A builder of injection moulding machines needs a linear take-out robot to fit at its works and sell with its smaller machines. The robot stands on the fixed platen, enters the open mould from above, takes the moulding off, lifts it out, carries it to one side, turns it face down and sets it on a conveyor. Machines run three shifts, and grease must not drip on the mouldings. Operators teach the robot from the machine's own screen. The stop button and guards are also on the machine. A stop or loss of air must neither let the arm fall nor let the load swing, and a stop must not drop the moulding.

The robot is hoisted on as one unit, controls included. The order is for 400 a year. The maker is a general machinery firm with its own fabrication, machining, painting and assembly. Its suppliers cover castings, forgings, extrusions, plastics, electronics and standard automation parts.

| Need | Target or limit |
|---|---|
| Load with gripper | 4 kg, centred up to 60 mm from the tool flange |
| Pull to free a moulding | 100 N, up to 150 mm above or below the flange's centre |
| Travel: traverse / demould / vertical | at least 900 / 450 / 900 mm |
| Top speed, same order | 1.5 / 1.2 / 2.5 m/s |
| Tool turn | 90 degrees, upright to face down |
| Flange below the platen's top | at least 600 mm |
| Bare flange raised clear of the platen's top | at least 250 mm |
| Headroom above the platen | 2,400 mm |
| Length swept along the traverse | 2,200 mm |
| Return to a taught point | within 0.2 mm |
| Mass on the platen | 200 kg |
| Supply | 230 V single phase, 1 kVA; air at 6 bar |
| Mounting | M16 threads at 70 mm pitch, two rows 70 mm apart (Euromap 18) |
| Machine signals | Euromap 67 |

## Design

**Everything hangs off one platen**

The arm starts over the middle of the machine and has to end up beside it. The only foothold is the M16 pattern, so the traverse beam must overhang. I stand a 310 mm pedestal on the platen and let a 1,395 mm beam run out to one side. The controls go in a cabinet on the beam's other end, where their weight works against the overhang and the robot still lifts on as one unit.

My estimate of the moving mass is 33 kg for saddle and cantilever, 14 kg for the carriage, 11 kg for arm and wrist, and 4 kg of load: 62 kg. At the end of the traverse it sits 741 mm beyond the pedestal's head. A 120 x 140 x 5 box tube has I = 7.3 x 10⁶ mm⁴, so it sags FL³/3EI = 0.05 mm. Twist matters more. With the demould axis fully out, carriage, arm and load (29 kg) hang 762 mm in front of the beam, which is 217 N m. The closed tube twists 0.0002 rad, or 0.16 mm at the arm. An open section with the same walls would be over 400 times softer in twist, so channels and I-beams are out.

Pedestal and beam are one S235 weldment. It is stress relieved before the sole and the rail seats are milled. The end plates are screwed on afterwards, because they would stand in the way of the cutter. Two size 20 profile rails lie 160 mm apart, and a folded gutter under the front one catches the grease.

The cantilever meets the same problem. The vertical drive can push with 850 N, 145 mm to the side of the cantilever's middle, which is 123 N m. I make the cantilever a closed box, cored in sand-cast A356. With 6 mm side walls and a mid-line of about 176 x 30 mm its torsion constant between the core's windows is about 1.7 x 10⁶ mm⁴, nearly 40 times that of the same walls left open. Even so, full thrust at full reach twists it about 0.002 rad, which is nearly 3 mm at a lowered tool. That goes when the thrust goes, but the vertical ramps must be soft near the mould.

At 400 a year a sand pattern suits a 1,116 mm piece. A die for that length doesn't, and a weldment would need many plates and would pull out of line. The casting asks for draft, 3 mm of stock on the main seats, and four windows in the inner wall to hold the core. The saddle is cast the same way.

**A long arm that has to be light**

A telescopic arm would save headroom, but adds a second set of guides and a second belt to the fastest mass. A single arm of 1,640 mm tops out at 2,080 mm above the platen, so it fits under 2,400. It is a 50 x 40 extrusion in 6063 with one rail, which moves with it through two blocks on the carriage.

A rack would be stiffer than a belt, but a 20 x 20 steel rack as long as that rail weighs 4.3 kg, more than the payload. The arm's belt weighs about 0.14 kg and needs no grease. All three axes therefore use 25 mm AT5 belts and 25-tooth pulleys, 125 mm a turn. Traverse and arm have a belt clamped at both ends, led round the pulley by two idlers. Half a turn puts 12 teeth in mesh, and at 44 N per cm of width each they carry 1,320 N at rest, and less at speed. The demould belt is a loop between the cantilever's two rails.

| Axis | Motor speed needed | Peak force | What it does |
|---|---|---|---|
| Traverse, 8:1 | 5,760 rpm | 1,100 N | 62 kg at 18 m/s² |
| Demould, 5:1 | 2,880 rpm | 700 N | 29 kg at 24 m/s² |
| Vertical, 5:1 | 6,000 rpm | 850 N | 15 kg upwards at 47 m/s² |

The accelerations leave out friction and the motors' own inertia. The motors are rated for 6,000 rpm, so the vertical axis has no speed in hand. On the traverse the gearbox sets the limit: 24 N m on a 19.9 mm pitch radius is 1,206 N before losses, and the drive must hold the motor to that, and to 1,050 N at full speed, where the belt's teeth carry less. The arm and load weigh 147 N against a rated 215 N. The 2.2 N m brake on the vertical motor holds 2.2 x 5 / 0.0199 = 553 N.

If the arm runs away at 2.5 m/s under full thrust, its end stop must take 47 J of motion, some 7 J from the spinning rotor and 19 J of push and weight over 19 mm. I use a 100 J hydraulic absorber at each end, held in dowelled lugs. The traverse ends on two of the same absorbers at each end, screwed through the end plates. A run into them at full speed brings 70 J of motion, some 9 J from the rotor and, over 19 mm, 21 J of push. Those 100 J are all that one absorber can take, and rubber buffers 20 mm across would take only a few joules each. Shared by two, 50 J over 19 mm is 2.6 kN on average. That pushes the end plate away from the rail pad, so it bends from its screws, 64 mm below the absorber. Even 4 kN bends its 38 x 15 mm post to no more than 180 N/mm², below the yield of S235. The run itself is to be tested.

The demould axis still ends on rubber buffers, though a run into them brings 21 J of motion, a joule or two from the rotor and 13 J of push. It needs an absorber at each end too. One is 113 mm long where a buffer is 30, so the blocks, their bosses and the striker must be designed anew and the travel worked out again, with 50 mm in hand.

**Holding the flange against an off-centre pull**

A 100 N pull at 150 mm is 15 N m, and the load's weight adds 4 x 9.81 x 0.085 = 3.3 N m. A 32 mm air cylinder gives 483 N at 6 bar. On a plain 10.5 mm crank that is only 5 N m, and a cylinder with four times the area would be bulky between the mould halves. So I let the link lie nearly flat when the tool is upright. It then acts as a toggle and holds 22 N m. Face down, the same linkage holds 4.4 N m, and there the load hangs under the pivot. The steel collars of two small threaded shock absorbers set the end positions.

**Air, cables and stopping**

Cables run from the cabinet through a duct on the beam, an energy chain to the saddle, a corrugated hose to the carriage and a second chain to the arm. A leaf of spring strip holds the hose up and bows after it. The chains carry themselves.

A two-channel safety relay takes the machine's stop circuit. It vents the wrist's air supply at once and cuts drive power 0.3 s later, once the axes have braked. Pilot check valves hold the wrist. The vacuum ejector's air branches off ahead of the dump valve, so a stop drops nothing. The signal that the mould area is free comes only from a raised-arm sensor or a sensor on the beam. The first comes on with the bare flange's lower edge just 42 mm above the platen's top, when a longer gripper may still hang between the mould halves. Its cam must be shortened to suit the gripper before release.

**Building and servicing it**

The frame is welded, machined and painted first. Rails, saddle, cantilever and the traverse and demould drives follow, then the carriage as a bench unit, and the vertical drive on it. The arm goes in from above, and the wrist is screwed on below. The grease tray follows, as it wouldn't pass the carriage. Belts are tensioned by jack screws. Chains, hose, cabinet and covers come last. Each servo board comes off together with its power module.

**Check against the brief**

- Travel: met on the vertical axis and the traverse, each with 1,020 mm between absorbers. Demould has 500 mm between its buffers, to be worked out again with absorbers in their place.
- Speed: to be tested. The gearing allows all three, the vertical one with no margin.
- Load: to be tested. The drives and the upright wrist carry it. Face down, 4.4 N m limits demould acceleration to about 13 m/s², roughly half of what the drive can do. Braking must be held to that as well, or a stop would swing the load.
- Pull: to be tested. The wrist holds 22 N m against 18.3. The arm is the weak spot: at full depth 100 N bends it about 5 mm. That keeps its mass low but stays open: either the machine's ejectors loosen the moulding, which the buyer has yet to confirm, or the arm needs a deeper section.
- Turn: met, 90 degrees, each end adjustable.
- Reach: met, 704 mm below the platen's top. Raised clearance: met, 283 mm.
- Headroom: met, 2,080 mm, or 2,100 with an absorber pressed in.
- Swept length: met, about 1,950 mm, from the cabinet to the bend of the traverse's energy chain, which runs out past the beam at the far end.
- Return within 0.2 mm: to be tested. Ten arc minutes of gearbox play would be 0.06 mm.
- Three shifts: not shown. The life of guides, belts, idler bearings and gearboxes must be worked out for the buyer's cycle, which is still to be asked for.
- Mass: to be weighed. I estimate 157 kg, but the sum of the pieces may come nearer to 175.
- Supply: to be tested. All axes at rated force and full speed would draw 1.26 kW before losses. They don't run that way together, and the link capacitors help with peaks. But a plain rectifier feeding capacitors has a power factor of about 0.6, so 1 kVA gives only some 600 W. The cycle's mean power must be worked out before release; if it is higher, the drives must be slowed or the power factor corrected.
- Air at 6 bar and mounting: met. The upright wrist needs 5 bar for its 18.3 N m. The foot's six M16 holes lie on the 70 mm pitch in two rows 70 mm apart, and five of them take screws.
- Euromap 67: missed as a full interface. Only the mould-area-free contact follows it; the other signals go by field bus and a 12-pole socket, which the machine must match. A full Euromap 67 connector must join that socket, which stays for the field bus and so for teaching, with inputs and outputs on the control board to suit; whether panel and board have room is to be worked out.
- Grease: to be tested. The beam's gutter guards only the front beam rail, and the demould and vertical rails pass over the mould. So a second gutter of 1.5 mm aluminium hangs from a milled strip under the cantilever, and a tray sits at the foot of the arm's rail. Measured out from the demould rails' seats, the gutter catches as far as 51 mm, past the carriage plate at 48. The tray catches from 45.5 mm to the arm's face at 78, so a drop that falls straight finds no gap. With the arm right up and its absorber pressed in, the tray stays 6 mm below the gutter. It reaches 59 mm from the arm's middle, and the mould must leave that free. A drop shed while the carriage moves can still miss the tray, which is what the test must show. Both are wiped out at each greasing.
- Hoisting as one unit: to be tested. M12 threads in the cantilever and the far end plate take three lifting eyes, and screws lock traverse and demould.
- Stops: brake, check valves and ejector supply are there; the whole sequence is to be tested, as is the life of hose and mast. If the air supply itself fails, the vacuum goes too and a suction gripper lets go. The brief forbids that only for a stop, but a moulding may then fall anywhere along the arm's path, so the machine's guards must keep people out from under all of it. Whether they do is an open question to the buyer. The model that follows has neither the demould axis's absorbers nor the Euromap connector, and both hold up its release, as do the raised-arm sensor's cam, still to be shortened, and the cycle's mean power, still to be worked out.

design.py (build123d, millimetres) builds the pieces and their assembly, and ends with product, the parts list, where each made piece names the folder of its shop programs. Its other words: bodies: what moves as one, the first standing still; joins: how the copies of a body hold; joints: a tree, each at 0 in the pose drawn; stops: copies that meet at the end of a range; loops: pins that close a linkage; couples: gears, screws, belts and cables; followers: pushed along until they touch; cables: drawn only; order: each copy with the way it comes from, and how far; show: about six seconds of the product at work; stands: false if it is held, hung or bolted down; mounted: what a wall, door or bench holds; edge: stands at a table's edge; part_of: the larger machine; yearly: how many are made in a year; spec: the ratings, loads, sizes and flows of such a product; drives: what moves each axis; tools: tool points with their payload. Part 1 of 6:

FILE: design.py
"""Linear take-out robot for injection moulding machines: servo axes Z (traverse), X (demould) and Y (vertical), and an air wrist C."""

import functools
import math
from collections import namedtuple

from build123d import *


RIGHT, LEFT, BACK, FRONT, UP, DOWN = (1, 0, 0), (-1, 0, 0), (0, 1, 0), (0, -1, 0), (0, 0, 1), (0, 0, -1)
CUT = Mode.SUBTRACT
STANDING = (Align.CENTER, Align.CENTER, Align.MIN)

# ---------------------------------------------------------------- standard sizes
PITCH = {3: 0.5, 4: 0.7, 5: 0.8, 6: 1.0, 8: 1.25, 12: 1.75, 16: 2.0}  # ISO 261, coarse
CLEARANCE = {3: 3.4, 4: 4.5, 5: 5.5, 6: 6.6, 8: 9, 16: 17.5}  # ISO 273, medium
COUNTERBORE = {4: 8, 5: 10, 6: 11, 8: 15}
CAP_HEAD = {3: (5.5, 2.5), 4: (7, 3), 5: (8.5, 4), 6: (10, 5), 8: (13, 6), 16: (24, 14)}  # ISO 4762: head, key
BUTTON_HEAD = {4: (7.6, 2.2, 2.5), 5: (9.5, 2.75, 3), 6: (10.5, 3.3, 4)}  # ISO 7380: head, height, key
HEX_HEAD = {6: (10, 4)}  # ISO 4017: across flats, height
NUT = {3: (5.5, 2.4), 5: (8, 4.7), 6: (10, 5.2)}  # ISO 4032: across flats, height
WELD_NUT = {4: (7, 3.5), 5: (9, 4.2), 6: (10, 5)}  # DIN 928
Guide = namedtuple("Guide", "rail_w rail_h waist hole head sink screw height gap block_w block_l steel_l along across deep")
GUIDE_20 = Guide(20, 17.5, 14.6, 6, 9.5, 8.5, 5, 30, 4.6, 44, 77.5, 50.5, 36, 32, 6)  # profile rail and block, ISO 12090
GUIDE_15 = Guide(15, 15, 11, 4.5, 7.5, 5.3, 4, 28, 4.3, 34, 61.4, 39.4, 26, 26, 5)
RAIL_PITCH = 60
BELT_PITCH, BELT_BACK, BELT_TOOTH, BELT_W = 5, 1.5, 1.2, 25  # AT5
PULLEY_TEETH, PULLEY_R, PULLEY_FLANGE_D = 25, 19.3, 44
FEED = PULLEY_TEETH * BELT_PITCH  # travel in one turn of a pulley
BEARING_6001, BEARING_EDGE = (12, 17.1, 28, 8), 0.3  # bore, inner ring, outside, width
BUFFER_D, BUFFER_L, PAD_D, PAD_L = 20, 30, 20, 10
DOWEL, PLATE_DOWEL, SET_SCREW_L = (6, 20), (3, 8), 6  # ISO 2338: diameter, length
HARD_DOWEL, ROD_PIN, PIN_SEAT_D = (6, 16), (6, 12), 5.98  # ISO 8734, pressed into the hole of an undersize reamer
SLOT_PLAY = 1.5  # of a dowel, along its slot
PILLAR_L, RAIL_CAP_T, EYE_THREAD = 18, 2.5, 12  # the thread takes a swivel lifting eye

# ---------------------------------------------------------------- pedestal and beam
PEDESTAL_X, LEAN = -233, 7.5
FOOT_L, FOOT_W, FOOT_T, FOOT_Y, FOOT_CHAMFER, FOOT_STOCK = 458, 134, 20, 65, 8, 2
PLATEN_XS, PLATEN_YS = (-175, -105, 105, 175), (14, 84)  # M16 at the 70 pitch of Euromap 18
PLATEN_HOLES = [(x, PLATEN_YS[0]) for x in PLATEN_XS] + [(x, PLATEN_YS[1]) for x in PLATEN_XS[1:3]]
HEAD_L, HEAD_W, HEAD_T = 466, 123, 25
LAND_H, LAND_PITCH, RECESS_L, RECESS_DEEP, SEAT_PLAY = 10, 122, 106, 2, 0.2
RECESS_XS = [k * LAND_PITCH for k in (-1, 0, 1)]
FOOT_WINDOW, HEAD_WINDOW = (110, 90, 15), (150, 76, 15)
END_COLUMN, END_COLUMN_X = (30, 120, 3, 6), 210  # width, depth, wall, corner
COLUMN_FACE, COLUMN_T, COLUMN_BEND, RIB_ANGLE = 140, 5, 10, 38
GUSSET_T, GUSSET_ANGLE, GUSSET_BACK, GUSSET_TIP = 5, 45, 10, 8
BEAM_L, BEAM_Y, TUBE_Z = 1395, 102, 310
TUBE_W, TUBE_H, TUBE_WALL, TUBE_R = 120, 140, 5, 8
BEAM_X, TUBE_TOP = -BEAM_L / 2, TUBE_Z + TUBE_H
TUBE_FRONT, TUBE_BACK = BEAM_Y - TUBE_W / 2, BEAM_Y + TUBE_W / 2
COLUMN_H = TUBE_Z - HEAD_T - FOOT_T
WINDOW_X, WINDOW_ZS, WINDOW_W, WINDOW_H = 672, (333, 410), 14, 26  # for the clamps of the welding jig
RAIL_PAD_W, RAIL_PAD_H, RAIL_SHOULDER = 32, 25, 3
Z_RAIL_Z, Z_GAUGE, Z_RAIL_L = 452, 160, 1380
Z_RAIL_YS = (BEAM_Y - Z_GAUGE / 2, BEAM_Y + Z_GAUGE / 2)
END_T, END_BACK, Z_BUFFER_Z = 15, 240, 505
Z_STOP, Z_ABSORBER_TIP = 30, 29.8  # out from the end plates; the draft of the saddle's ends takes up the difference
END_OUTLINE = [(22, TUBE_Z), (182, TUBE_Z), (204, 395), (218, 411), (218, 520, 5), (END_BACK, 520, 3), (END_BACK, 574, 3), (208, 574, 3), (168, 513), (168, TUBE_TOP, 3), (38, TUBE_TOP, 3), (38, 523, 3), (13, 523, 3), (0, 492), (0, 395)]
END_EYE_AT, END_SPARE_HOLES = (203, 541), [(224, 528), (224, 561)]
END_BAR, END_BAR_SCREWS, PAD_SCREW = (16, 100, 20), 70, (4, -11)  # the end plates are screwed to a bar in the tube and to the rail pads
Z_LOCK_AT, BEAM_SENSOR_X, BEAM_SENSOR, BEAM_SENSOR_SCREWS = (-376, 167), -1085, (26, 12, 75), 15
CLAMP_GUIDE = (78, 10, 40)
GUTTER_T, GUTTER_Z, GUTTER_FLOOR, GUTTER_TOP, GUTTER_NOTCH = 1.5, 396, 420, 453, 36
GUTTER_XS, GUTTER_SCREW_Z = [BEAM_X + 427 * k for k in (-1.5, -0.5, 0.5, 1.5)], 406
PANEL_T, PANEL_X, PANEL_KNEE, PANEL_TOP, PANEL_SLOPE, PANEL_LIP = 1.2, -1449, 652, 790, 69, 20
DUCT_XS, DUCT_W, DUCT_H, DUCT_T = (-840, -4), 104, 43, 1.2
AIR_AT, AIR_MODULE, AIR_VALVE_XS, AIR_BRANCH_XS, AIR_FILTER_XS, AIR_END_T = (-786, 188, 294), (40, 66), (-45, -15), (-11, 7), (11, 51), 6  # depth and height of the modules
AIR_LUGS, AIR_LUG_T, AIR_PORT = [(-56, 40), (68, 40)], 6, (13.16, 1.337, 8)  # G1/4: diameter, pitch, length
BOWL_D, BOWL_L, DRAIN_D, DRAIN_L, SILENCER_D, SILENCER_L, SILENCER_NECK = 29, 87, 14, 19, 18, 51, 27
BOWL_THREAD, DRAIN_THREAD, SWITCH_THREAD, COIL_THREAD = (26, 1.5, 10), (10, 1, 6), (10, 1, 7), (8, 0.75, 5)  # diameter, pitch, length
ELBOW_D, ELBOW_STEM, ELBOW_REACH, BRANCH_TURN, AIR_SWITCH = 15, 19, 21, -60, (14, 18, 6)  # the switch: diameter, length, height over the ports
AIR_ENTRY, AIR_HOLE, AIR_HOLE_D = (-625, 362), (-560, 94), 25  # the tubes' way in at the beam's back and out at its top

# ---------------------------------------------------------------- cabinet
SUPPORT_XS, SUPPORT_YS, SUPPORT_ZS, SUPPORT_T = (21, 70), (1.5, 212.5), (314, 852), 3
SPACER_D, SPACER_L, SPACER_AT = 20, 52, [(y, z) for span, z in ((144, 342), (Z_GAUGE, 480)) for y in (BEAM_Y - span / 2, BEAM_Y + span / 2)]
COVER_T, COVER_X, COVER_KNEE, COVER_Z, COVER_SLOPE = 1.5, 106, 368, 308, 30
COVER_PLAY, HOOD_PLAY, FLANGE_LEAD = 0.3, 0.6, 8  # each side, for powder and folding
CABINET_XS, CABINET_YS, CABINET_ZS = (70, 300), (-3, 355), (672, 1194)
CABINET_CHAMFER, CABINET_T, BACK_T, HOOD_EDGE, BACK_FLANGE = (56, 43), 1.5, 2, 100, 121
BACK_X = CABINET_XS[0] + BACK_T
CABLE_WINDOW, WINDOW_R, GROMMET_LIP = ((47, 157), (700, 750)), 12, 3
SINK_YS, SINK_ZS, SINK_H, SINK_BASE, SINK_FINS, SINK_FIN_T = (15, 225), (868, 1150), 45, 9, 15, 2.8
SINK_WINDOW = ((33, 207), (878, 1140))
SERVO_BOARD, SERVO_ZS, SERVO_Y, SERVO_HOLES = (210, 82), (923, 1009, 1095), 120, (158, 68)
CONTROL_BOARD, CONTROL_AT, CONTROL_HOLES = (110, 150), (290, 1070), (98, 138)
SERVO_PLUGS = {"bus": (-86, -20), "motor": (-82, 20), "link in": (99, 10), "link out": (99, -17), "encoder": (64, 33), "brake": (93, 34)}
CONTROL_PLUGS = {"supply": (-32, -66), "coils": (-8, -66), "safety": (14, -66), "machine": (46, -46), "beam": (46, -22), "link": (-47, 20), "tool": (46, 30), "air": (0, 66)}
BOARD_T, BOARD_CORNER, PLUG_H, POWER_PLUG_H, STANDOFF_L, MODULE_SIZE, MODULE_AT, MODULE_SCREWS = 1.6, 2, 7, 15, 10, (44.4, 22, 5.4), (0, 0), 38.9
MODULE_ROW, MODULE_ACCESS_D, MODULE_POWER_LEADS = 12.6, 6, (-20.5, -15.8, -11.1, -6.4, 0.1, 6.6, 11.3, 16, 20.7)  # SDIP-25L
MODULE_SIGNAL_LEADS, MODULE_HIGH = [x - 20.75 for x in (0, 2.35, 5.95, 8.3, 10.65, 14.25, 16.6, 20.2, 22.55, 24.9, 28.5, 30.85, 34.45, 36.8, 39.15, 41.5)], 13
MODULE_LEADS = [(MODULE_POWER_LEADS, MODULE_ROW, 1.5), (MODULE_SIGNAL_LEADS, -MODULE_ROW, 1.1)]  # along the row, the row, the board's holes
HAT_RAIL_YS, HAT_RAIL_Z, HAT_RAIL_H = (10, 342), 805, 7.5  # top-hat rail 35, EN 60715
RESISTOR_AT, RESISTOR_L = (290, 930), 100
Socket, SOCKET_NUT_T = namedtuple("Socket", "at thread pins pin_d nut"), 4
INLET, INTERFACE = Socket((318, 722), 25, 3, 2.5, 30), Socket((272, 722), 20, 12, 1, 24)  # neither takes the other's plug, and both stand clear of the back panel
EARTH_YS, EARTH_Z, FRAME_EARTH_Z, EARTH_STUD_AT, EARTH_STUD = (340, 246, 224), 700, 420, (170, 225), (10, 0.8)  # length, flange
SINK_SCREW_YS, SINK_EARTH_Z = (SINK_YS[0] + 7.4, SINK_YS[1] - 7.4), 875  # between the outer fins

# ---------------------------------------------------------------- saddle and cantilever
SADDLE_XS, SADDLE_YS, SADDLE_T, SADDLE_R, SKIRT = (-385, -70), (-7, 208), 30, 10, 6
SADDLE_Z = Z_RAIL_Z + GUIDE_20.height
SADDLE_TOP = SADDLE_Z + SADDLE_T
TUNNEL_W, TUNNEL_H, Z_BLOCK_XS = 114, 14, (-328, -112)  # the tunnel passes over chain and duct
WIPER_ROOM, WIPER_YS, WIPER_ROOF = 10, (11, 33), 17  # the absorber meets the face above the pocket
CREST_YS, CREST_TOP, CREST_END, CREST_STOCK, NIPPLE_XS, NIPPLE_Z, NIPPLE_FACE = (17, 32), 549, -174, 2, [-355 + 20 * k for k in range(5)], 540, (116, 12, 532)  # length, cutter, floor
# The saddle's shoulder, from left to right: x, the height at which the front rolls over, and that at which it meets the crest.
SHOULDER = [(-390, 504, 505), (-300, 504, 505), (-225, 504, 529), (-205, 504, 531), (-165, 522, 540), (-65, 522, 540)]
SADDLE_POCKET = ((-333, -184), (50, 110), 8)  # x, y, depth
SADDLE_DRAINS = [(x, y) for x in (-320, -197) for y in (63, 97)]  # in the pocket; the fixture's screws go through them
GREASE_WAYS, GREASE_WAY_D, GREASE_FITTING_L = [(-220, 38), (-258, Z_RAIL_YS[1])], 10, 16  # holes down to the blocks
FACE_X, SEAT_X, CAST_STOCK, DRAFT, PARTING = SADDLE_XS[1], -132, 3, 1.5, 3
NOSE_Y, NOSE_TIP, KNEE_Y, ROOT_Y, CANTILEVER_ZS = -899, -916, -130, 200, (540, 726)
FLANGE_T, END_WALL, RIB_X, BOSS_X, FLARE_X, FOOT_TOP = 21, 12, -94, -98, -172, 532
PANELS = [(-885, -573, 556, 710), (-552, -369, 562, 708), (-349, -176, 566, 704)]  # y and z of each sunk panel
KNEE_PANEL, ROOT_PANEL, PANEL_DEEP, ROOT_PANEL_DEEP = [(-159, 570), (-132, 570), (5, 538), (5, 702), (-159, 702)], (20, 182, 530, 712), 3, 15
BOX_YS, BOX_X, BOX_STOCK, CORE_XS, CORE_ENDS, BOX_WALL = (-779, 8), -108, 2, (-79, -102), (-769, -8), 10  # the closed box that takes the arm's twist
CORE_PRINT_YS, CORE_PRINT_D, EYES_AT = (-715, -500, -180, -60), 50, [(-117, -790), (-117, 60)]
BOSSES = [(BOSS_X, -884, -812, 612, 692), (BOX_X - 2, -366, -242, 644, 696)]  # seats of idler bracket, buffer blocks and transport lock
BOSS_T, X_LOCK_AT = 18, (-352, 684)
NOSE_LUG_X, NOSE_LUG_ZS = -147, (580, 690)
X_RAIL_ZS, X_RAIL_Y, X_RAIL_L, X_SHOULDER = (549, 717), -517, 760, 2.5
X_GUTTER_T, X_GUTTER_XS, X_GUTTER_YS, X_GUTTER_ZS = 1.5, (-104, -130, -183), (-899, -133), (542, 475, 488)  # x of flange, web and lip; z of seat, floor and rim
X_GUTTER_SCREWS_AT = [(-114, X_RAIL_Y + y) for y in (-330, -90, 90, 330)]  # between the rail's screws
X_IDLER_Y, IDLER_BRACKET_T, IDLER_BRACKET_YS, IDLER_FOOT, IDLER_NECK, IDLER_SLOTS = -850, 12, (-35, 54), 14, 24, 24
X_JACK_X, X_JACK_THREAD = -104, 16
IDLER_GROOVE = (IDLER_BRACKET_T + 0.1, 2)  # guides the bracket and keeps it from twisting
BUFFER_BLOCK, BUFFER_BLOCK_YS, BUFFER_BLOCK_Z, BUFFER_SCREWS, BUFFER_OUT = (40, 20, 40), (-860, -260), 668, 24, 30
TOWER_T, TOWER_X, TOWER_FOOT, TOWER_SHELF, TOWER_W = 3, -346, 36, 42, 100
HOOD_T, ROOT_HOOD_T, ROOF_SLOPE = 1.5, 3, 12  # the root hood carries hose and mast
ROOT_HOOD_XS, ROOT_HOOD_YS, ROOT_HOOD_ZS, ROOT_ROOF_RUN, ROOT_ROOF_Y = (SEAT_X, -282), (-38, 70), (710, 860), 80, 83

# ---------------------------------------------------------------- drives
Motor = namedtuple("Motor", "length stack stall peak spin")
MOTORS = {"Z": Motor(211, 120, 1.2, 4.8, 0), "X": Motor(167, 72, 0.75, 3.0, 180), "Y": Motor(211, 90, 0.9, 3.6, 180)}
Gearing = namedtuple("Gearing", "length ratio rated peak")
GEARING = {"Z": Gearing(120, 8, 15, 24), "X": Gearing(90, 5, 16, 26), "Y": Gearing(90, 5, 16, 26)}
MOTOR_KEY_TOP, HUB_SCREW_Z = 5.7, -12
MOTOR_CAP, MOTOR_SHOULDER, MOTOR_SEAM = (50, 9), 22, 76  # the encoder's cap, across and high; the rest from the top
MOTOR_W, MOTOR_FLANGE, MOTOR_SHAFT, MOTOR_KEY, MOTOR_PCD, PLUG_OUT, PLUG_APART, PLUG_DOWN = 57, 8, 9, 3, 63, 45, 12, 72
GEARBOX_D, GEARBOX_SHAFT, GEARBOX_PCD, SPIGOT_D, KEY_W, KEY_TOP = 60, 14, 52, 40, 5, 9  # key DIN 6885
ROOF_Z, ROOF_T, MOUNT_W, MOUNT_VS, MOUNT_GAP, MOUNT_LEG, MOUNT_GRIP = 19, 12, 116, (-36, 50), 31, 8, 57
X_MOUNT_W, X_MOUNT_VS, X_MOUNT_LEG, MOUNT_CORNER, LEAD_IN = 64, (-44, 32), (22, -25), 20, 0.5  # the leg stands clear of the traverse's idler
OMEGA_FEET, X_FEET = [(u, v) for u in (-42, 42) for v in (-26, -2)], [(-24, -36), (14, -36)]
GEARBOX_Z = ROOF_Z + ROOF_T
IDLER_D, RETURN_D, IDLER_L, IDLER_LIP, IDLER_LIP_D = 50, 36, 28, 2, 25  # 50 is the least on the back of AT5 with high-flex cords
RETURN_FACE, RETURN_L = BELT_W + 2, 32  # between and over the flanges
PIN_COLLAR, PIN_FLANGE, PIN_THREAD, PIN_END_PLAY, WASHER_T = 16, 24, 12, 0.1, 3
BEARINGS_END = IDLER_LIP / 2 + BEARING_6001[3]
IDLER_BORE = BEARING_6001[2] - 0.01  # N7
CLIP_GROOVE = (11.5, 1.1)  # DIN 471
OMEGA_DEEP = 60  # from the pulley's axis to the back of the straight belt
IDLER_AT = [(s * (PULLEY_R + BELT_BACK + IDLER_D / 2), OMEGA_DEEP - IDLER_D / 2) for s in (-1, 1)]
CLAMP_L, CLAMP_W, CLAMP_T, CLAMP_PLATE_T, CLAMP_FIRST, CLAMP_TEETH, JACK_Z = 62, 56, 13.5, 5, 8.5, 11, -7.5
BELT_GROOVE = (BELT_W + 0.2, BELT_BACK - 0.1)
CLAMP_HOLES = [(x, y) for x in (16, 46) for y in (-21, 21)]
CLAMP_NOSE = (6, 10)  # how far a tensioning clamp's plate reaches over the lock nut, and its taper
Z_BELT_Y, Z_BELT_Z, Z_BELT_TEETH, Y_BELT_TEETH = 215, 544.5, 274, 308

# ---------------------------------------------------------------- carriage
PLATE_T = 20
PLATE_XS = (SEAT_X - GUIDE_15.height - PLATE_T, SEAT_X - GUIDE_15.height)
PLATE_YS, PLATE_ZS, TONGUE_Z = (-378, -157), (528, 870), 494
PLATE_OUTLINE = [(PLATE_YS[0], PLATE_ZS[0]), (-260, PLATE_ZS[0], 9), (-210, TONGUE_Z), (-175, TONGUE_Z, 3), (-175, 532, 9), (PLATE_YS[1], 532), (PLATE_YS[1], PLATE_ZS[1]), (-268, PLATE_ZS[1], 3), (-300, 745, 9), (PLATE_YS[0], 745, 3)]
TONGUE_HOLES = [(-207, 521), (-183, 521), (-195, 507)]
X_BLOCK_YS, Y_BLOCK_ZS, X_CLAMP_Y, STRIKER_AT = (-358, -235), (592, 815), -256, (-330, 656)
LUG_W, LUG_H, LUG_LEG, LUG_SCREWS = 28, 28, 18, 74
Absorber = namedtuple("Absorber", "thread body stroke nose")
ABSORBER, ABSORBER_TIPS, ABSORBER_NUT = Absorber(20, 88, 19, 6), (538, 872), (24, 6)
CHAIN_PLATE_T, CHAIN_PLATE_X, CHAIN_PLATE_ZS = 6, -380, (640, 835)
HOOD_YS, HOOD_ZS, HOOD_LEFT, ROOF_RUN, ROOF_END, ROOF_BACK = (PLATE_YS[0] - CHAIN_PLATE_T, -155), (738, 876), -384, 70, -305, -283
VALVE_AT, VALVE_SIZE = (-262, 790), (76, 44, 70)
CAM_SENSOR_AT, RAISED_SENSOR_AT = (-164.5, 764), (-196, 698)

# ---------------------------------------------------------------- arm
ARM_W, ARM_D, ARM_L, ARM_Z, ARM_Y = 50, 40, 1640, 212, -180
ARM_X, ARM_TOP = PLATE_XS[0] - GUIDE_20.height - ARM_W / 2, ARM_Z + ARM_L
ARM_VOID = [(-14, -14), (14, -14), (17, -9), (17, 9), (14, 9), (14, 17), (-14, 17), (-14, 9), (-21, 9), (-21, -9), (-14, -9)]
ARM_PORTS = [(x, y) for x in (-19.5, 19.5) for y in (-14.5, 14.5)]
Y_RAIL_L, Y_RAIL_Z = 1374, 996
Y_SHOULDER, Y_SHOULDER_GAP = (2, 3), 14  # the rib that the rail lies against, and a gap in it to lever the rail off
CAP_T, CAP_OVER = 6, 14
END_BLOCK_L, END_BLOCK_W, END_BLOCK_T, END_BLOCK_LUG, END_BLOCK_PAD = 45, 30, 12, 12, (-4, ARM_D / 2 + 3 + LUG_W / 2)
END_BLOCK_DOWELS = (6, 39.5)
ANCHOR_W, ANCHOR_L, ANCHOR_Z = 36, 30, 268
ANCHOR_HOLES = [(x, z) for x in (-11, 11) for z in (-8, 8)]
CAM_W, CAM_T, CAM_ZS, RAISED_CAM_ZS = 8, 4, (700, 1215), (475, 720)
ARM_TRAY_T, ARM_TRAY_OUT, ARM_TRAY_W, ARM_TRAY_ZS, ARM_TRAY_SCREW_Z = 1.5, 34, 52, (213, 229, 252), 243  # z of floor, rim and top of its back
ARM_DUCT_T, ARM_DUCT_ZS, ARM_DUCT_WINDOW, ARM_WINDOW_W, ARM_WINDOW_R = 1.2, (365, 1780), (1010, 1090), 26, 6
ARM_DUCT_H = PILLAR_L + ARM_DUCT_T
ARM_DUCT_SCREW_ZS = range(1708, ARM_DUCT_ZS[0], -120)
CARRIER_T, CARRIER_XS, CARRIER_ZS, DISTRIBUTOR_AT, DISTRIBUTOR_PORTS = 6, (-440, -232), (1160, 1250), (-424, 1205), (24, 12)
ADAPTER_W, ADAPTER_YS, ADAPTER_T = 54, (-38, 34), 14
COUPLING_AT = (ARM_X - ADAPTER_W / 2, ARM_Y, ARM_Z - ADAPTER_T / 2)
ARM_DOWELS, WRIST_DOWELS = [(21, 0), (-10, -17)], [(0, -25), (0, 25)]  # above and under the adapter

# ---------------------------------------------------------------- wrist, about its pivot
# The rod turns the hub by a link. With the tool upright the link lies nearly flat, a toggle that holds 22 N m at 6 bar.
HUB_W, HUB_R, FORK_W, FORK_FLOOR, CRANK_R, CRANK_AT = 19.8, 15, 6.4, -6.8, 10.5, -98
LINK_L, LINK_W, LINK_T, LINK_EYE, ROD_FORK = 24, 10, 6, 6.05, (-6, 9)  # the fork from its pin
BUSH = (8, 10, 7.5, 15, 1)  # bore, outside, length, flange, its thickness
PIVOT_PLAY, PIVOT_HEAD, PIVOT_FLAT, PIVOT_SCREW_X = 0.03, (13.5, 2.5), (5, 3.5), -15
PISTON_Y, WRIST_H, WRIST_W, WRIST_FLANGE_W, WRIST_NOSE = 22, 101, 38, 42, 14
WRIST_STEPS, WRIST_GROOVES = (41, 53, 87), (37, 43)  # crank case, lower flange, barrel, upper flange
BORE_D, BORE_FLOOR, ROD_D, PORT_ZS = 32, 44, 14, (47, 96)
SEAL_D, SEAL_L, SEAL_GROOVE = 20, 4, (37.5, 42)  # a closed groove under the cylinder's floor
PISTON_Z, PISTON_L, PISTON_SEAT, ROD_PLAY, ROD_THREAD, ROD_LEAD = 49, 14, 3, 0.04, 14, (0.6, 1.6)
MAGNET_X, MAGNET_DEEP = 10, 8.5
RING_GROOVE, FACE_SEAL, SEAL_SUNK = (28.6, 2.7), (34, 1.5), 1.15
WRIST_SLOT, SLOT_R = (22, 16.5, 21), 4.5
WRIST_HOLES = [(x, y) for x in (-15, 15) for y in (-25, 25)]
SWITCH_Y, SWITCH_ZS = 35, (57.5, 82.5)
# The steel nose of a threaded shock absorber is the stop at each end of the flip
DAMPER, DAMPER_X, DAMPER_OUT, DAMPER_ROOM = Absorber(8, 35, 5, 5), 12, 29, (11, 5.5)
DAMPERS = [((DAMPER_X, -HUB_R, DAMPER_OUT), BACK), ((-DAMPER_X, DAMPER_OUT, -HUB_R), UP)]
DAMPER_LOCKS = [((DAMPER_X - DAMPER.thread / 2, 3, DAMPER_OUT), RIGHT), ((-DAMPER_X, DAMPER_OUT + DAMPER.thread / 2, 3), FRONT)]
# Set screws with a brass tip lock them.
LOCK_D = 4  # thread, major diameter
LOCK_L = 6  # length with the tip
LOCK_PITCH = 0.7  # thread pitch, coarse
LOCK_KEY = 2  # hexagon socket, across flats
LOCK_SOCKET = 2.5  # socket depth
LOCK_TIP = 1.9  # tip diameter
LOCK_OUT = 0.9  # how far the tip stands out
LOCK_IN = 1  # how deep the tip sits in the screw
TOOL_W, TOOL_H, TOOL_T, TOOL_SCREWS = 60, 65, 10, [(-4.5, 4.7), (4.5, -4.7)]
PLATE_DOWELS_AT = [(x, -z) for x, z in TOOL_SCREWS]
TOOL_M5, TOOL_DOWELS = [(x, z) for x in (-23, 23) for z in (-26, 26)], [(-23, 0), (23, 0)]
TOOL_M4, TOOL_BLIND = [(x, z) for x in (-23, 0, 23) for z in (-15, 15)], [(x, z) for x in (-13, 13) for z in (-26, 26)]
PIVOT = (ARM_X, ARM_Y - PISTON_Y, ARM_Z - ADAPTER_T - WRIST_H)

# ---------------------------------------------------------------- chains and hose
Chain = namedtuple("Chain", "pitch height width radius run links stand")
Z_CHAIN = Chain(56, 42, 108, 140, 98, 21, 21.5)
Y_CHAIN = Chain(46, 35, 66, 84, 116, 20, 28)
CHAIN_FOOT, CHAIN_FOOT_T, Z_END_STAND = 40, 3, 22
CHAIN_BUTT, CHAIN_PLAY = 3, 0.2  # links and brackets butt at the back after so many degrees, so a straight run carries itself
HOSE_R, HOSE_ROOT_R, HOSE_BORE_R, HOSE_RIB, FITTING_L, FITTING_HOLE = 27, 24.5, 22, 6.5, 60, 50
ARCH_R, ARCH_CENTRE, ARCH_FROM, ARCH_STEP, ARCH_PIECES, HOSE_STRAIGHTS = 212, (-159, 384), 37, 30, 5, 4
CARRIAGE_FITTING_Y, ROOT_FITTING_Y, HOLDER_AT = -332, 12, 28
MAST_T, MAST_FOOT_W, MAST_TIP_W, MAST_ASIDE, MAST_TS = 1.5, 40, 26, 14, (-50, 490)

# ---------------------------------------------------------------- travel, from stop to stop
Z_RANGE = (SADDLE_XS[1] + Z_STOP, SADDLE_XS[0] + BEAM_L - Z_STOP)
X_RANGE = tuple(STRIKER_AT[0] - y + s * (BUFFER_L + BUFFER_BLOCK[1]) for y, s in zip(BUFFER_BLOCK_YS[::-1], (1, -1)))
Y_RANGE = (Y_RAIL_Z - Y_RAIL_L / 2 + PAD_L - ABSORBER_TIPS[0], Y_RAIL_Z + Y_RAIL_L / 2 - PAD_L - ABSORBER_TIPS[1])  # the absorbers' stroke lies beyond
C_RANGE = (0, 90)


# ================================================================ places
def frame(origin, x=RIGHT, z=UP):
    return Location(Plane(origin, x_dir=x, z_dir=z))


def on(place, *points):
    """Points of a placed piece, in the robot's frame."""
    return [tuple((place * Pos(*p)).position) for p in points]


def along(place, way):
    return tuple(round(v, 9) for v in (place * Pos(*way)).position - place.position)


def pointing(at, way):
    """The place of a screw or stud whose shank points that way."""
    return Location(Plane(at, z_dir=-Vector(way)))


def about(middle, size):
    return middle - size / 2, middle + size / 2


def spread(size):
    return [(a * size[0] / 2, b * size[1] / 2) for a in (-1, 1) for b in (-1, 1)]


def on_circle(d):
    return spread((d / math.sqrt(2),) * 2)


def rail_holes(length):
    count = int((length - 14) // RAIL_PITCH) + 1
    return [(k - (count - 1) / 2) * RAIL_PITCH for k in range(count)]


def belt_span(teeth):
    """From the anchored end of one clamp to that of the other."""
    return 2 * CLAMP_FIRST + BELT_PITCH * (teeth - 1)


def chain_pivots(chain, travel=0.0):
    """The pins of a chain whose far end has moved towards the bend: along the first run, and across to the second."""
    bend = math.pi * chain.radius

    def lay(run):
        def point(s):
            turn = min(max(s - run, 0), bend) / chain.radius
            return min(s, run) + chain.radius * math.sin(turn) - max(s - run - bend, 0), chain.radius * (1 - math.cos(turn))

        s, pins = 0, [(0, 0)]
        for _ in range(chain.links):
            s += chain.pitch
            for _ in range(4):
                s += chain.pitch - math.dist(point(s), pins[-1])
            pins.append(point(s))
        return pins

    goal, run = lay(chain.run)[-1][0] + travel, chain.run + travel / 2
    for _ in range(4):
        run += (goal - lay(run)[-1][0]) / 2
    return lay(run)


def headings(pins):
    return [math.degrees(math.atan2(b[1] - a[1], b[0] - a[0])) for a, b in zip(pins, pins[1:])]


def bends(pins):
    turns = [0] + headings(pins)
    return [(b - a + 90) % 360 - 90 for a, b in zip(turns, turns[1:])]


def link_places(chain, root):
    pins = chain_pivots(chain)
    return [root * Pos(a, 0, b) * Rot(0, -turn, 0) for (a, b), turn in zip(pins, headings(pins))]


def end_place(chain, root):
    a, b = chain_pivots(chain)[-1]
    return root * Pos(a, 0, b) * Rot(0, 180, 0)


def chain_feet(chain, x, z):
    return [(x, s * (chain.width / 2 - 16), z) for s in (-1, 1)]


def polar(centre, r, angle):
    return centre[0] + r * math.cos(math.radians(angle)), centre[1] + r * math.sin(math.radians(angle))


def toggle(turn):
    """The crank pin and the rod's pin, as (y, z) about the wrist's pivot."""
    y, z = polar((0, 0), CRANK_R, CRANK_AT + turn)
    return (y, z), (PISTON_Y, z + math.sqrt(LINK_L**2 - (PISTON_Y - y) ** 2))


CRANK_PIN_AT, ROD_PIN_AT = toggle(C_RANGE[0])
PISTON_STROKE = toggle(C_RANGE[1])[1][1] - ROD_PIN_AT[1]
Z_RAILS = [Pos(BEAM_X, y, Z_RAIL_Z) for y in Z_RAIL_YS]
RAIL_PADS = [Z_RAILS[0], Z_RAILS[1] * Rot(0, 0, 180)]
PAD_OUTSIDE = (Z_GAUGE - TUBE_W) / 2 - RAIL_PAD_W
END_BARS = [Pos(x, BEAM_Y, TUBE_Z + TUBE_WALL) for x in (-END_BAR[0], -BEAM_L)]
END_SCREWS_AT = [on(pad, (0, *PAD_SCREW))[0][1:] for pad in RAIL_PADS] + [(y, TUBE_Z + TUBE_WALL + END_BAR[2] / 2) for y in about(BEAM_Y, END_BAR_SCREWS)]
SENSOR_PILLARS = [(x, Z_RAIL_YS[1] - PAD_OUTSIDE, Z_RAIL_Z + PAD_SCREW[1]) for x in about(BEAM_SENSOR_X, BEAM_SENSOR_SCREWS)]
Z_BLOCKS = [Pos(x, y, Z_RAIL_Z) for y in Z_RAIL_YS for x in Z_BLOCK_XS]
X_RAILS = [frame((SEAT_X, X_RAIL_Y, z), BACK, LEFT) for z in X_RAIL_ZS]
X_BLOCKS = [frame((SEAT_X, y, z), BACK, LEFT) for z in X_RAIL_ZS for y in X_BLOCK_YS]
ARM_RIGHT, ARM_LEFT, ARM_FRONT, ARM_BACK = ARM_X + ARM_W / 2, ARM_X - ARM_W / 2, ARM_Y - ARM_D / 2, ARM_Y + ARM_D / 2
Y_RAIL = frame((ARM_RIGHT, ARM_Y, Y_RAIL_Z), UP, RIGHT)
Y_BLOCKS = [frame((ARM_RIGHT, ARM_Y, z), UP, RIGHT) for z in Y_BLOCK_ZS]
Y_BELT_Y, X_BELT_X, X_BELT_Z = ARM_FRONT - CLAMP_T, PLATE_XS[1] + CLAMP_PLATE_T, 600
# A drive's frame lies in the middle of its pulley, with y towards the belt and z towards the motor.
DRIVES = {"Z": frame((-232, Z_BELT_Y - OMEGA_DEEP, Z_BELT_Z)), "X": frame((X_BELT_X + BELT_BACK + PULLEY_R, 155, X_BELT_Z), LEFT), "Y": frame((ARM_X, Y_BELT_Y - OMEGA_DEEP, 690), UP, LEFT)}
MOUNT_BASE = {"Z": SADDLE_TOP - Z_BELT_Z, "X": FOOT_TOP - X_BELT_Z, "Y": ARM_X - PLATE_XS[0]}
GEARBOXES = {axis: place * Pos(0, 0, GEARBOX_Z) for axis, place in DRIVES.items()}
MOTOR_PLACES = {axis: GEARBOXES[axis] * Pos(0, 0, GEARING[axis].length) * Rot(0, 0, motor.spin) for axis, motor in MOTORS.items()}
HUBS = {axis: place * Rot(0, 0, 90) for axis, place in MOTOR_PLACES.items()}  # key and set screw face the plugs, where there is room for a key
X_PULLEY_X, X_PULLEY_Y = DRIVES["X"].position.X, DRIVES["X"].position.Y
IDLERS = [DRIVES[axis] * Pos(*at) for axis in "ZY" for at in IDLER_AT] + [Pos(X_PULLEY_X, X_IDLER_Y, X_BELT_Z)]
# A clamp's frame lies on the belt's back at the anchored end, with x along the belt.
CLAMPS = [frame((0, Z_BELT_Y, Z_BELT_Z), LEFT, FRONT), frame((-belt_span(Z_BELT_TEETH), Z_BELT_Y, Z_BELT_Z), RIGHT, FRONT), frame((ARM_X, Y_BELT_Y, ARM_TOP), DOWN, FRONT),
          frame((ARM_X, Y_BELT_Y, ARM_TOP - belt_span(Y_BELT_TEETH)), UP, FRONT), frame((X_BELT_X, X_CLAMP_Y, X_BELT_Z), FRONT, LEFT)]
BUFFER_BLOCKS = [frame((boss[0], y, BUFFER_BLOCK_Z), LEFT) for boss, y in zip(BOSSES, BUFFER_BLOCK_YS)] + [frame((PLATE_XS[1], *STRIKER_AT))]
END_ABSORBERS = [pointing((x, y, Z_BUFFER_Z), way) for x, way in ((-Z_ABSORBER_TIP, RIGHT), (Z_ABSORBER_TIP - BEAM_L, LEFT)) for y in Z_RAIL_YS]
END_NUTS = [pointing((x, y, Z_BUFFER_Z), way) for x, way in ((END_T, LEFT), (-BEAM_L - END_T, RIGHT)) for y in Z_RAIL_YS]
BUFFERS = [
    pointing((boss[0] - BUFFER_OUT, y - s * BUFFER_BLOCK[1] / 2, BUFFER_BLOCK_Z), (0, s, 0)) for boss, y, s in zip(BOSSES, BUFFER_BLOCK_YS, (-1, 1))]
END_BLOCKS = [Pos(ARM_RIGHT, ARM_Y, Y_RAIL_Z + s * Y_RAIL_L / 2) for s in (1, -1)]
ABSORBER_AT = on(END_BLOCKS[0], END_BLOCK_PAD)[0][:2]
LUGS = [Pos(sum(PLATE_XS) / 2, PLATE_YS[1], z) for z in Y_BLOCK_ZS]
LUG_DOWELS = [on(lug, (0, 0, 0))[0] for lug in LUGS]
# The guide blocks lie against pins in the carriage plate, which set the arm square to the cantilever.
X_DATUMS = [(PLATE_XS[1], y, X_RAIL_ZS[0] + (GUIDE_15.block_w + DOWEL[0]) / 2) for y in X_BLOCK_YS]
Y_DATUMS = [(PLATE_XS[0], ARM_Y - (GUIDE_20.block_w + DOWEL[0]) / 2, z) for z in Y_BLOCK_ZS]
STOP_DOWELS = [p for place, way in zip(END_BLOCKS, (1, -1)) for p in on(place, *((0, 0, way * z) for z in END_BLOCK_DOWELS))]
ADAPTER_DOWELS = [[(ARM_X + x, ARM_Y + y, z) for x, y in points] for points, z in ((ARM_DOWELS, ARM_Z), (WRIST_DOWELS, ARM_Z - ADAPTER_T))]
X_JACK_Z = X_BELT_Z + ROOF_Z + IDLER_BRACKET_T / 2
Z_CHAIN_ROOT = frame((-900, BEAM_Y, TUBE_TOP + Z_CHAIN.stand), LEFT, UP)
Y_CHAIN_ROOT = frame((-345, ARM_BACK - Y_CHAIN.stand, 1219), UP, FRONT)
Z_LINKS, Y_LINKS = link_places(Z_CHAIN, Z_CHAIN_ROOT), link_places(Y_CHAIN, Y_CHAIN_ROOT)
Z_CHAIN_END, Y_CHAIN_END = end_place(Z_CHAIN, Z_CHAIN_ROOT), end_place(Y_CHAIN, Y_CHAIN_ROOT)
Y_END_STAND = Y_CHAIN_END.position.Y - PLATE_YS[0]
TOWER_TOP = Z_CHAIN_END.position.Z - Z_END_STAND
SLOPE = math.radians(ROOF_SLOPE)
HOOD_X = PLATE_XS[1] + HOOD_T
# The hose arches in a plane that stands square on the sloping roofs: x is the robot's y, y runs up the plane.
HOSE_PLANE = frame((HOOD_X - ROOF_RUN / 2, 0, HOOD_ZS[1] + ROOF_RUN / 2 * math.tan(SLOPE)), BACK, (math.cos(SLOPE), 0, -math.sin(SLOPE)))
ROOT_ROOF = (HOSE_PLANE.inverse() * Pos(SEAT_X - ROOT_ROOF_RUN / 2, ROOT_FITTING_Y, ROOT_HOOD_ZS[1] + ROOT_ROOF_RUN / 2 * math.tan(SLOPE))).position
FITTINGS = [HOSE_PLANE * frame(at, z=BACK) for at in (ROOT_ROOF, (CARRIAGE_FITTING_Y, 0, 0))]
ARCH_PINS = [polar(ARCH_CENTRE, ARCH_R, ARCH_FROM + k * ARCH_STEP) for k in range(ARCH_PIECES + 1)]
HOSE_PINS = [(ROOT_ROOF.X, ROOT_ROOF.Y + FITTING_L), *ARCH_PINS, *(tuple(a + (b - a) * (k + 1) / HOSE_STRAIGHTS for a, b in zip(ARCH_PINS[-1], (CARRIAGE_FITTING_Y, FITTING_L))) for k in range(HOSE_STRAIGHTS))]
HOSE_STRAIGHT_L = math.dist(*HOSE_PINS[-2:])
HOSE_BENDS = [HOSE_PLANE * Pos(*pin) * Rot(0, 0, ARCH_FROM + k * ARCH_STEP + 90) for k, pin in enumerate(ARCH_PINS[:-1])]
HOSE_RUNS = [HOSE_PLANE * Pos(*pin) * Rot(0, 0, headings(HOSE_PINS)[-1]) for pin in HOSE_PINS[-HOSE_STRAIGHTS - 1:-1]]
HOLDER = HOSE_PLANE * Pos(*polar(ARCH_CENTRE, ARCH_R, HOLDER_AT))
MAST_HOLES = [(s * 9, MAST_TS[0] + 12) for s in (-1, 1)] + [(s * 6.5, MAST_TS[1] - 24) for s in (-1, 1)]
MAST = HOSE_PLANE * frame((ROOT_ROOF_Y, 0, MAST_ASIDE), DOWN, RIGHT)
WRIST = Pos(*PIVOT)
LOCK_SCREWS = [WRIST * pointing(at, way) for at, way in DAMPER_LOCKS]
SERVO_BOARDS = [frame((CABINET_XS[0] + STANDOFF_L, SERVO_Y, z), BACK, RIGHT) for z in SERVO_ZS]
CONTROL_PLACE = frame((BACK_X + STANDOFF_L, *CONTROL_AT), BACK, RIGHT)
MODULES = [place * Pos(*MODULE_AT, -STANDOFF_L) for place in SERVO_BOARDS]
SERVO_POSTS = [p for place in SERVO_BOARDS for p in on(place, *((*at, -STANDOFF_L) for at in spread(SERVO_HOLES)))]
CONTROL_POSTS = on(CONTROL_PLACE, *((*at, -STANDOFF_L) for at in spread(CONTROL_HOLES)))
DOWELS = [(-134, y, SADDLE_TOP) for y in (26, 95)]
# Switchgear on the top-hat rail: where it starts along y, width, height, depth, pitch of its terminals.
HAT_UNITS = {"Power supply": (12, 40, 90, 100, 9), "Bus module": (54, 80, 90, 130, 9), "Contactor": (136, 45, 68, 75, 9), "Safety relay": (229, 22.5, 99, 114, 4.5), "Mains filter": (254, 45, 80, 70, 9), "Circuit breaker": (301, 36, 82, 68, 9)}
CONTACTOR_APART = 46

# ================================================================ fastenings
# Set screws, and all screws in and on the moving links, go in with medium threadlocker.
Screws = namedtuple("Screws", "kind d length seats way body")


def rail_screws(rails, guide, rail_l, length, body):
    seats = [p for rail in rails for p in on(rail, *((x, 0, guide.rail_h - guide.sink) for x in rail_holes(rail_l)))]
    return Screws("Cap", guide.screw, length, seats, along(rails[0], DOWN), body)


def block_screws(blocks, guide, length, body):
    seats = [p for place in blocks for p in on(place, *((*at, guide.height + length - guide.deep + 1) for at in spread((guide.along, guide.across))))]
    return Screws("Cap", guide.screw, length, seats, along(blocks[0], DOWN), body)


def placed_screws(kind, d, length, places, seats, way, body):
    return Screws(kind, d, length, [p for place in places for p in on(place, *seats)], along(places[0], way), body)


def end_block_seats(way):
    return [(END_BLOCK_T - 4.5, y, way * z) for y in (-5, 5) for z in (17, 33)]


def cam_screws(y, zs):
    return Screws("Cap", 3, 8, [(ARM_RIGHT + 1, y, z) for z in (zs[0] + 15, sum(zs) / 2, zs[1] - 15)], LEFT, "arm")


CAM_YS = about(ARM_Y, ARM_D - CAM_W)
CARRIER_OF = {"Z": "saddle", "X": "saddle", "Y": "carriage"}
COVER_SCREWS_AT, HOOD_SCREWS_AT = [(52, 342), (52, 637)], [(108, 800), (108, 1070)]
FIX = {
    "platen": Screws("Cap", 16, 45, [(PEDESTAL_X + x, y, FOOT_T) for x, y in PLATEN_HOLES[:2] + PLATEN_HOLES[3:]], DOWN, "frame"),
    "near end": Screws("Cap", 8, 35, [(END_T, *at) for at in END_SCREWS_AT], LEFT, "frame"),
    "far end": Screws("Cap", 8, 35, [(-BEAM_L - END_T, *at) for at in END_SCREWS_AT], RIGHT, "frame"),
    "Z rails": rail_screws(Z_RAILS, GUIDE_20, Z_RAIL_L, 20, "frame"),
    "beam sensor": Screws("Cap", 4, 20, [(x, y + PILLAR_L + BEAM_SENSOR[1], z) for x, y, z in SENSOR_PILLARS], FRONT, "frame"),
    "gutter": Screws("Button", 5, 8, [(x, TUBE_FRONT - GUTTER_T, GUTTER_SCREW_Z) for x in GUTTER_XS], BACK, "frame"),
    "panel foot": Screws("Button", 5, 8, [(x, TUBE_BACK + PANEL_T, GUTTER_SCREW_Z) for x in GUTTER_XS], FRONT, "frame"),
    "panel ends": Screws("Button", 5, 8, [(x, END_BACK + PANEL_T, z) for x in (END_T / 2, -BEAM_L - END_T / 2) for z in (534, 566)], FRONT, "frame"),
    "duct": Screws("Button", 5, 8, [(x, BEAM_Y, TUBE_TOP + DUCT_T) for x in (-800, -420, -40)], DOWN, "frame"),
    "Z chain root": placed_screws("Cap", 5, 10, [Z_CHAIN_ROOT], chain_feet(Z_CHAIN, -CHAIN_FOOT, CHAIN_FOOT_T - Z_CHAIN.stand), DOWN, "frame"),
    "air unit": Screws("Cap", 5, 12, [(AIR_AT[0] + x, TUBE_BACK + AIR_LUG_T, AIR_AT[2] + z) for x, z in AIR_LUGS], FRONT, "frame"),
    "support": Screws("Cap", 8, 65, [(SUPPORT_XS[1], *at) for at in SPACER_AT], LEFT, "frame"),
    "cover front": Screws("Button", 5, 10, [(x, SUPPORT_YS[0] - COVER_PLAY - COVER_T, z) for x, z in COVER_SCREWS_AT], BACK, "frame"),
    "cover back": Screws("Button", 5, 10, [(x, SUPPORT_YS[1] + COVER_PLAY + COVER_T, z) for x, z in COVER_SCREWS_AT], FRONT, "frame"),
    "back plate": Screws("Button", 6, 12, [(BACK_X, y, z) for y in (28, 186) for z in (692, 840)], LEFT, "frame"),
    "hood front": Screws("Button", 5, 10, [(x, CABINET_YS[0], z) for x, z in HOOD_SCREWS_AT], BACK, "frame"),
    "hood back": Screws("Button", 5, 10, [(x, CABINET_YS[1], z) for x, z in HOOD_SCREWS_AT], FRONT, "frame"),
    "heat sink": Screws("Button", 5, 8, [(BACK_X, y, z) for y in SINK_SCREW_YS for z in (890, 1128)], LEFT, "frame"),
    "modules": placed_screws("Cap", 3, 10, MODULES, [(s * MODULE_SCREWS / 2, 0, MODULE_SIZE[2]) for s in (-1, 1)], DOWN, "frame"),
    "boards": Screws("Cap", 3, 6, [(x + STANDOFF_L + BOARD_T, y, z) for x, y, z in SERVO_POSTS + CONTROL_POSTS], LEFT, "frame"),
    "hat rail": Screws("Button", 4, 8, [(BACK_X + 1, y, HAT_RAIL_Z) for y in (60, 235, 325)], LEFT, "frame"),
    "resistor": Screws("Button", 4, 8, [(BACK_X + 2, RESISTOR_AT[0] + s * (RESISTOR_L / 2 - 6), RESISTOR_AT[1]) for s in (-1, 1)], LEFT, "frame"),
    "earth": Screws("Button", 5, 8, [(BACK_X + 1, y, EARTH_Z) for y in EARTH_YS], LEFT, "frame"),
    "frame earth": Screws("Button", 5, 8, [(END_T + 1, BEAM_Y, FRAME_EARTH_Z)], LEFT, "frame"),
    "sink earth": Screws("Button", 5, 10, [(BACK_X + 1, SINK_SCREW_YS[1], SINK_EARTH_Z)], LEFT, "frame"),
    "Z clamps": placed_screws("Cap", 5, 16, CLAMPS[:2], [(*at, CLAMP_PLATE_T) for at in CLAMP_HOLES], DOWN, "frame"),
    "Z belt end": Screws("Cap", 6, 25, [(END_T, Z_BELT_Y - JACK_Z, Z_BELT_Z)], LEFT, "frame"),
    "Z jack": Screws("Cap", 6, 40, [(-BEAM_L - END_T, Z_BELT_Y - JACK_Z, Z_BELT_Z)], RIGHT, "frame"),
    "Z blocks": block_screws(Z_BLOCKS, GUIDE_20, 20, "saddle"),

    "cantilever": Screws("Cap", 8, 35, [(x, y, FOOT_TOP) for x in (-110, -158) for y in (26, 120)], DOWN, "saddle"),
    "X rails": rail_screws(X_RAILS, GUIDE_15, X_RAIL_L, 20, "saddle"),
    "X gutter": Screws("Button", 5, 8, [(*at, X_GUTTER_ZS[0] - X_GUTTER_T) for at in X_GUTTER_SCREWS_AT], UP, "saddle"),
    "idler bracket": Screws("Cap", 6, 25, [(BOSS_X + IDLER_GROOVE[1] - IDLER_FOOT, X_IDLER_Y + s * IDLER_SLOTS, X_JACK_Z) for s in (-1, 1)], RIGHT, "saddle"),
    "X jack": Screws("Hex", 6, 25, [(X_JACK_X, BOX_YS[0] - HEX_HEAD[6][1], X_JACK_Z)], FRONT, "saddle"),
    "buffer blocks": placed_screws("Cap", 6, 50, BUFFER_BLOCKS[:2], [(BUFFER_BLOCK[0], 0, s * BUFFER_SCREWS / 2) for s in (-1, 1)], LEFT, "saddle"),
    "tower": Screws("Cap", 5, 16, [(TOWER_X - TOWER_FOOT + 10, BEAM_Y + y, SADDLE_TOP + TOWER_T) for y in (-30, 30)], DOWN, "saddle"),
    "Z chain end": placed_screws("Cap", 5, 12, [Z_CHAIN_END], chain_feet(Z_CHAIN, CHAIN_FOOT, Z_END_STAND - CHAIN_FOOT_T), UP, "saddle"),
    "root hood": Screws("Cap", 5, 12, [(SEAT_X - ROOT_HOOD_T, y, X_RAIL_ZS[1]) for y in (-22, 42)], RIGHT, "saddle"),
    "mast": placed_screws("Button", 5, 10, [MAST], [(*at, MAST_T) for at in MAST_HOLES[:2]], DOWN, "saddle"),
    "holder": placed_screws("Button", 4, 10, [MAST], [(*at, MAST_T) for at in MAST_HOLES[2:]], DOWN, "mast"),
    "X blocks": block_screws(X_BLOCKS, GUIDE_15, 16, "carriage"),
    "Y blocks": block_screws(Y_BLOCKS, GUIDE_20, 16, "carriage"),
    "X clamp shut": placed_screws("Cap", 5, 16, CLAMPS[4:], [(*at, CLAMP_PLATE_T) for at in CLAMP_HOLES[::3]], DOWN, "carriage"),
    "X clamp": placed_screws("Cap", 5, 30, CLAMPS[4:], [(*at, CLAMP_PLATE_T + 14) for at in CLAMP_HOLES[1:3]], DOWN, "carriage"),
    "striker": placed_screws("Cap", 6, 50, BUFFER_BLOCKS[2:], [(BUFFER_BLOCK[0], 0, s * BUFFER_SCREWS / 2) for s in (-1, 1)], LEFT, "carriage"),
    "lugs": placed_screws("Cap", 8, 45, LUGS, [(0, LUG_W, z) for z in about(0, LUG_SCREWS)], FRONT, "carriage"),
    "chain plate": Screws("Cap", 5, 16, [(sum(PLATE_XS) / 2, HOOD_YS[0], z) for z in (652, 688, 717)], BACK, "carriage"),
    "Y chain end": placed_screws("Cap", 5, 8, [Y_CHAIN_END], chain_feet(Y_CHAIN, CHAIN_FOOT, CHAIN_FOOT_T - Y_END_STAND), DOWN, "carriage"),
    "valves": Screws("Cap", 4, 12, [(VALVE_AT[0] + s * (VALVE_SIZE[0] / 2 + 6), PLATE_YS[0] + 7, VALVE_AT[1] - 20) for s in (-1, 1)], FRONT, "carriage"),
    "carriage hood": Screws("Button", 5, 8, [(HOOD_X, -252, 820), (HOOD_X, -194, 759)], LEFT, "carriage"),
    "carriage front": Screws("Button", 5, 8, [(-277, HOOD_YS[0] - HOOD_T, 828), (-190, HOOD_YS[0] - HOOD_T, 750)], BACK, "carriage"),
    "Y rail": rail_screws([Y_RAIL], GUIDE_20, Y_RAIL_L, 16, "arm"),
    "top cap": Screws("Button", 5, 16, [(ARM_X + x, ARM_Y + y, ARM_TOP + CAP_T) for x, y in ARM_PORTS], DOWN, "arm"),
    "Y belt end": Screws("Button", 6, 16, [(ARM_X, Y_BELT_Y - JACK_Z, ARM_TOP + CAP_T)], DOWN, "arm"),
    "Y jack": Screws("Cap", 6, 60, [(ARM_X, Y_BELT_Y - JACK_Z, ANCHOR_Z - ANCHOR_L / 2)], UP, "arm"),
    "Y clamps": placed_screws("Cap", 5, 16, CLAMPS[2:4], [(*at, CLAMP_PLATE_T) for at in CLAMP_HOLES], DOWN, "arm"),
    "anchor": Screws("Cap", 5, 20, [(ARM_X + x, Y_BELT_Y, ANCHOR_Z + z) for x, z in ANCHOR_HOLES], BACK, "arm"),
    "upper block": placed_screws("Cap", 4, 16, END_BLOCKS[:1], end_block_seats(1), LEFT, "arm"),
    "lower block": placed_screws("Cap", 4, 16, END_BLOCKS[1:], end_block_seats(-1), LEFT, "arm"),
    "cam": cam_screws(CAM_YS[1], CAM_ZS),
    "raised cam": cam_screws(CAM_YS[0], RAISED_CAM_ZS),
    "arm earth": Screws("Button", 5, 8, [(ARM_X - 12, ARM_FRONT, 240)], BACK, "arm"),  # for a gripper's strap
    "arm duct": Screws("Button", 4, 8, [(ARM_LEFT - ARM_DUCT_H, ARM_Y, z) for z in ARM_DUCT_SCREW_ZS], RIGHT, "arm"),
    "arm tray": Screws("Button", 4, 8, [(ARM_RIGHT + ARM_TRAY_T, ARM_Y + y, ARM_TRAY_SCREW_Z) for y in (-6, 6)], LEFT, "arm"),
    "carrier": Screws("Cap", 5, 16, [(ARM_X - 19.5, ARM_BACK + CARRIER_T, z) for z in (CARRIER_ZS[0] + 12, CARRIER_ZS[1] - 12)], FRONT, "arm"),
    "Y chain root": placed_screws("Cap", 5, 10, [Y_CHAIN_ROOT], chain_feet(Y_CHAIN, -CHAIN_FOOT, CHAIN_FOOT_T - Y_CHAIN.stand), DOWN, "arm"),
    "distributor": Screws("Cap", 4, 30, [(DISTRIBUTOR_AT[0], ARM_BACK - 22, DISTRIBUTOR_AT[1] + z) for z in (-34, 34)], BACK, "arm"),
    "adapter": Screws("Cap", 5, 20, [(ARM_X + x, ARM_Y + y, ARM_Z - 8) for x, y in ARM_PORTS], UP, "arm"),
    "wrist": Screws("Cap", 4, 30, [(ARM_X + x, ARM_Y + y, ARM_Z) for x, y in WRIST_HOLES], DOWN, "arm"),
    "switches": placed_screws("Cap", 3, 10, [WRIST], [(WRIST_W / 2 + 6, SWITCH_Y, z) for z in SWITCH_ZS], LEFT, "arm"),
    "piston": placed_screws("Cap", 6, 16, [WRIST], [(0, PISTON_Y, PISTON_Z + PISTON_L - 6.5)], DOWN, "piston"),
    "tool plate": placed_screws("Cap", 4, 10, [WRIST], [(x, -HUB_R - 5.5, z) for x, z in TOOL_SCREWS], BACK, "tool"),
    "X idler": placed_screws("Cap", 6, 12, IDLERS[4:], [(0, 0, GEARBOX_Z + WASHER_T)], DOWN, "saddle"),
}
for axis, drive in DRIVES.items():
    FIX[f"{axis} mount"] = placed_screws("Cap", 6, 70, [drive], [(*at, MOUNT_BASE[axis] + MOUNT_GRIP) for at in (X_FEET if axis == "X" else OMEGA_FEET)], DOWN, CARRIER_OF[axis])
    FIX[f"{axis} gearbox"] = placed_screws("Button", 5, 20, [drive], [(*at, ROOF_Z) for at in on_circle(GEARBOX_PCD)], UP, CARRIER_OF[axis])
    FIX[f"{axis} motor"] = placed_screws("Cap", 4, 16, [MOTOR_PLACES[axis]], [(*at, MOTOR_FLANGE) for at in on_circle(MOTOR_PCD)], DOWN, CARRIER_OF[axis])
for axis, pair in (("Z", IDLERS[:2]), ("Y", IDLERS[2:4])):
    FIX[f"{axis} idlers"] = placed_screws("Cap", 6, 12, pair, [(0, 0, GEARBOX_Z + WASHER_T)], DOWN, CARRIER_OF[axis])
# Screws in thin sheet end in weld nuts: the piece that has them, and all that lies between head and nut.
NUTTED = {
    "hood front": ("Back plate", BACK_T + HOOD_PLAY + CABINET_T), "hood back": ("Back plate", BACK_T + HOOD_PLAY + CABINET_T), "earth": ("Back plate", BACK_T + 1), "hat rail": ("Back plate", BACK_T + 1),
    "resistor": ("Back plate", BACK_T + 2), "cover front": ("Cabinet support", SUPPORT_T + COVER_PLAY + COVER_T), "cover back": ("Cabinet support", SUPPORT_T + COVER_PLAY + COVER_T),
    "back plate": ("Cabinet support", SUPPORT_T + BACK_T), "Z chain end": ("Chain tower", TOWER_T + CHAIN_FOOT_T),
}


def screw_name(fix):
    return f"{fix.kind} screw M{fix.d}x{fix.length}"


def screw_places(name):
    return [pointing(at, fix.way) for fix in FIX.values() if screw_name(fix) == name for at in fix.seats]


def weld_nut_places(d):
    return [Location(Plane(Vector(at) + Vector(FIX[key].way) * grip, z_dir=FIX[key].way)) for key, (_, grip) in NUTTED.items() if FIX[key].d == d for at in FIX[key].seats]


def numbered(order, keys):
    """Of (fastening, piece) in the order of placing, the names of the copies that belong to these fastenings."""
    return [f"{name}-{sum(other == name for _, other in order[:k + 1])}" for k, (key, name) in enumerate(order) if key in keys]
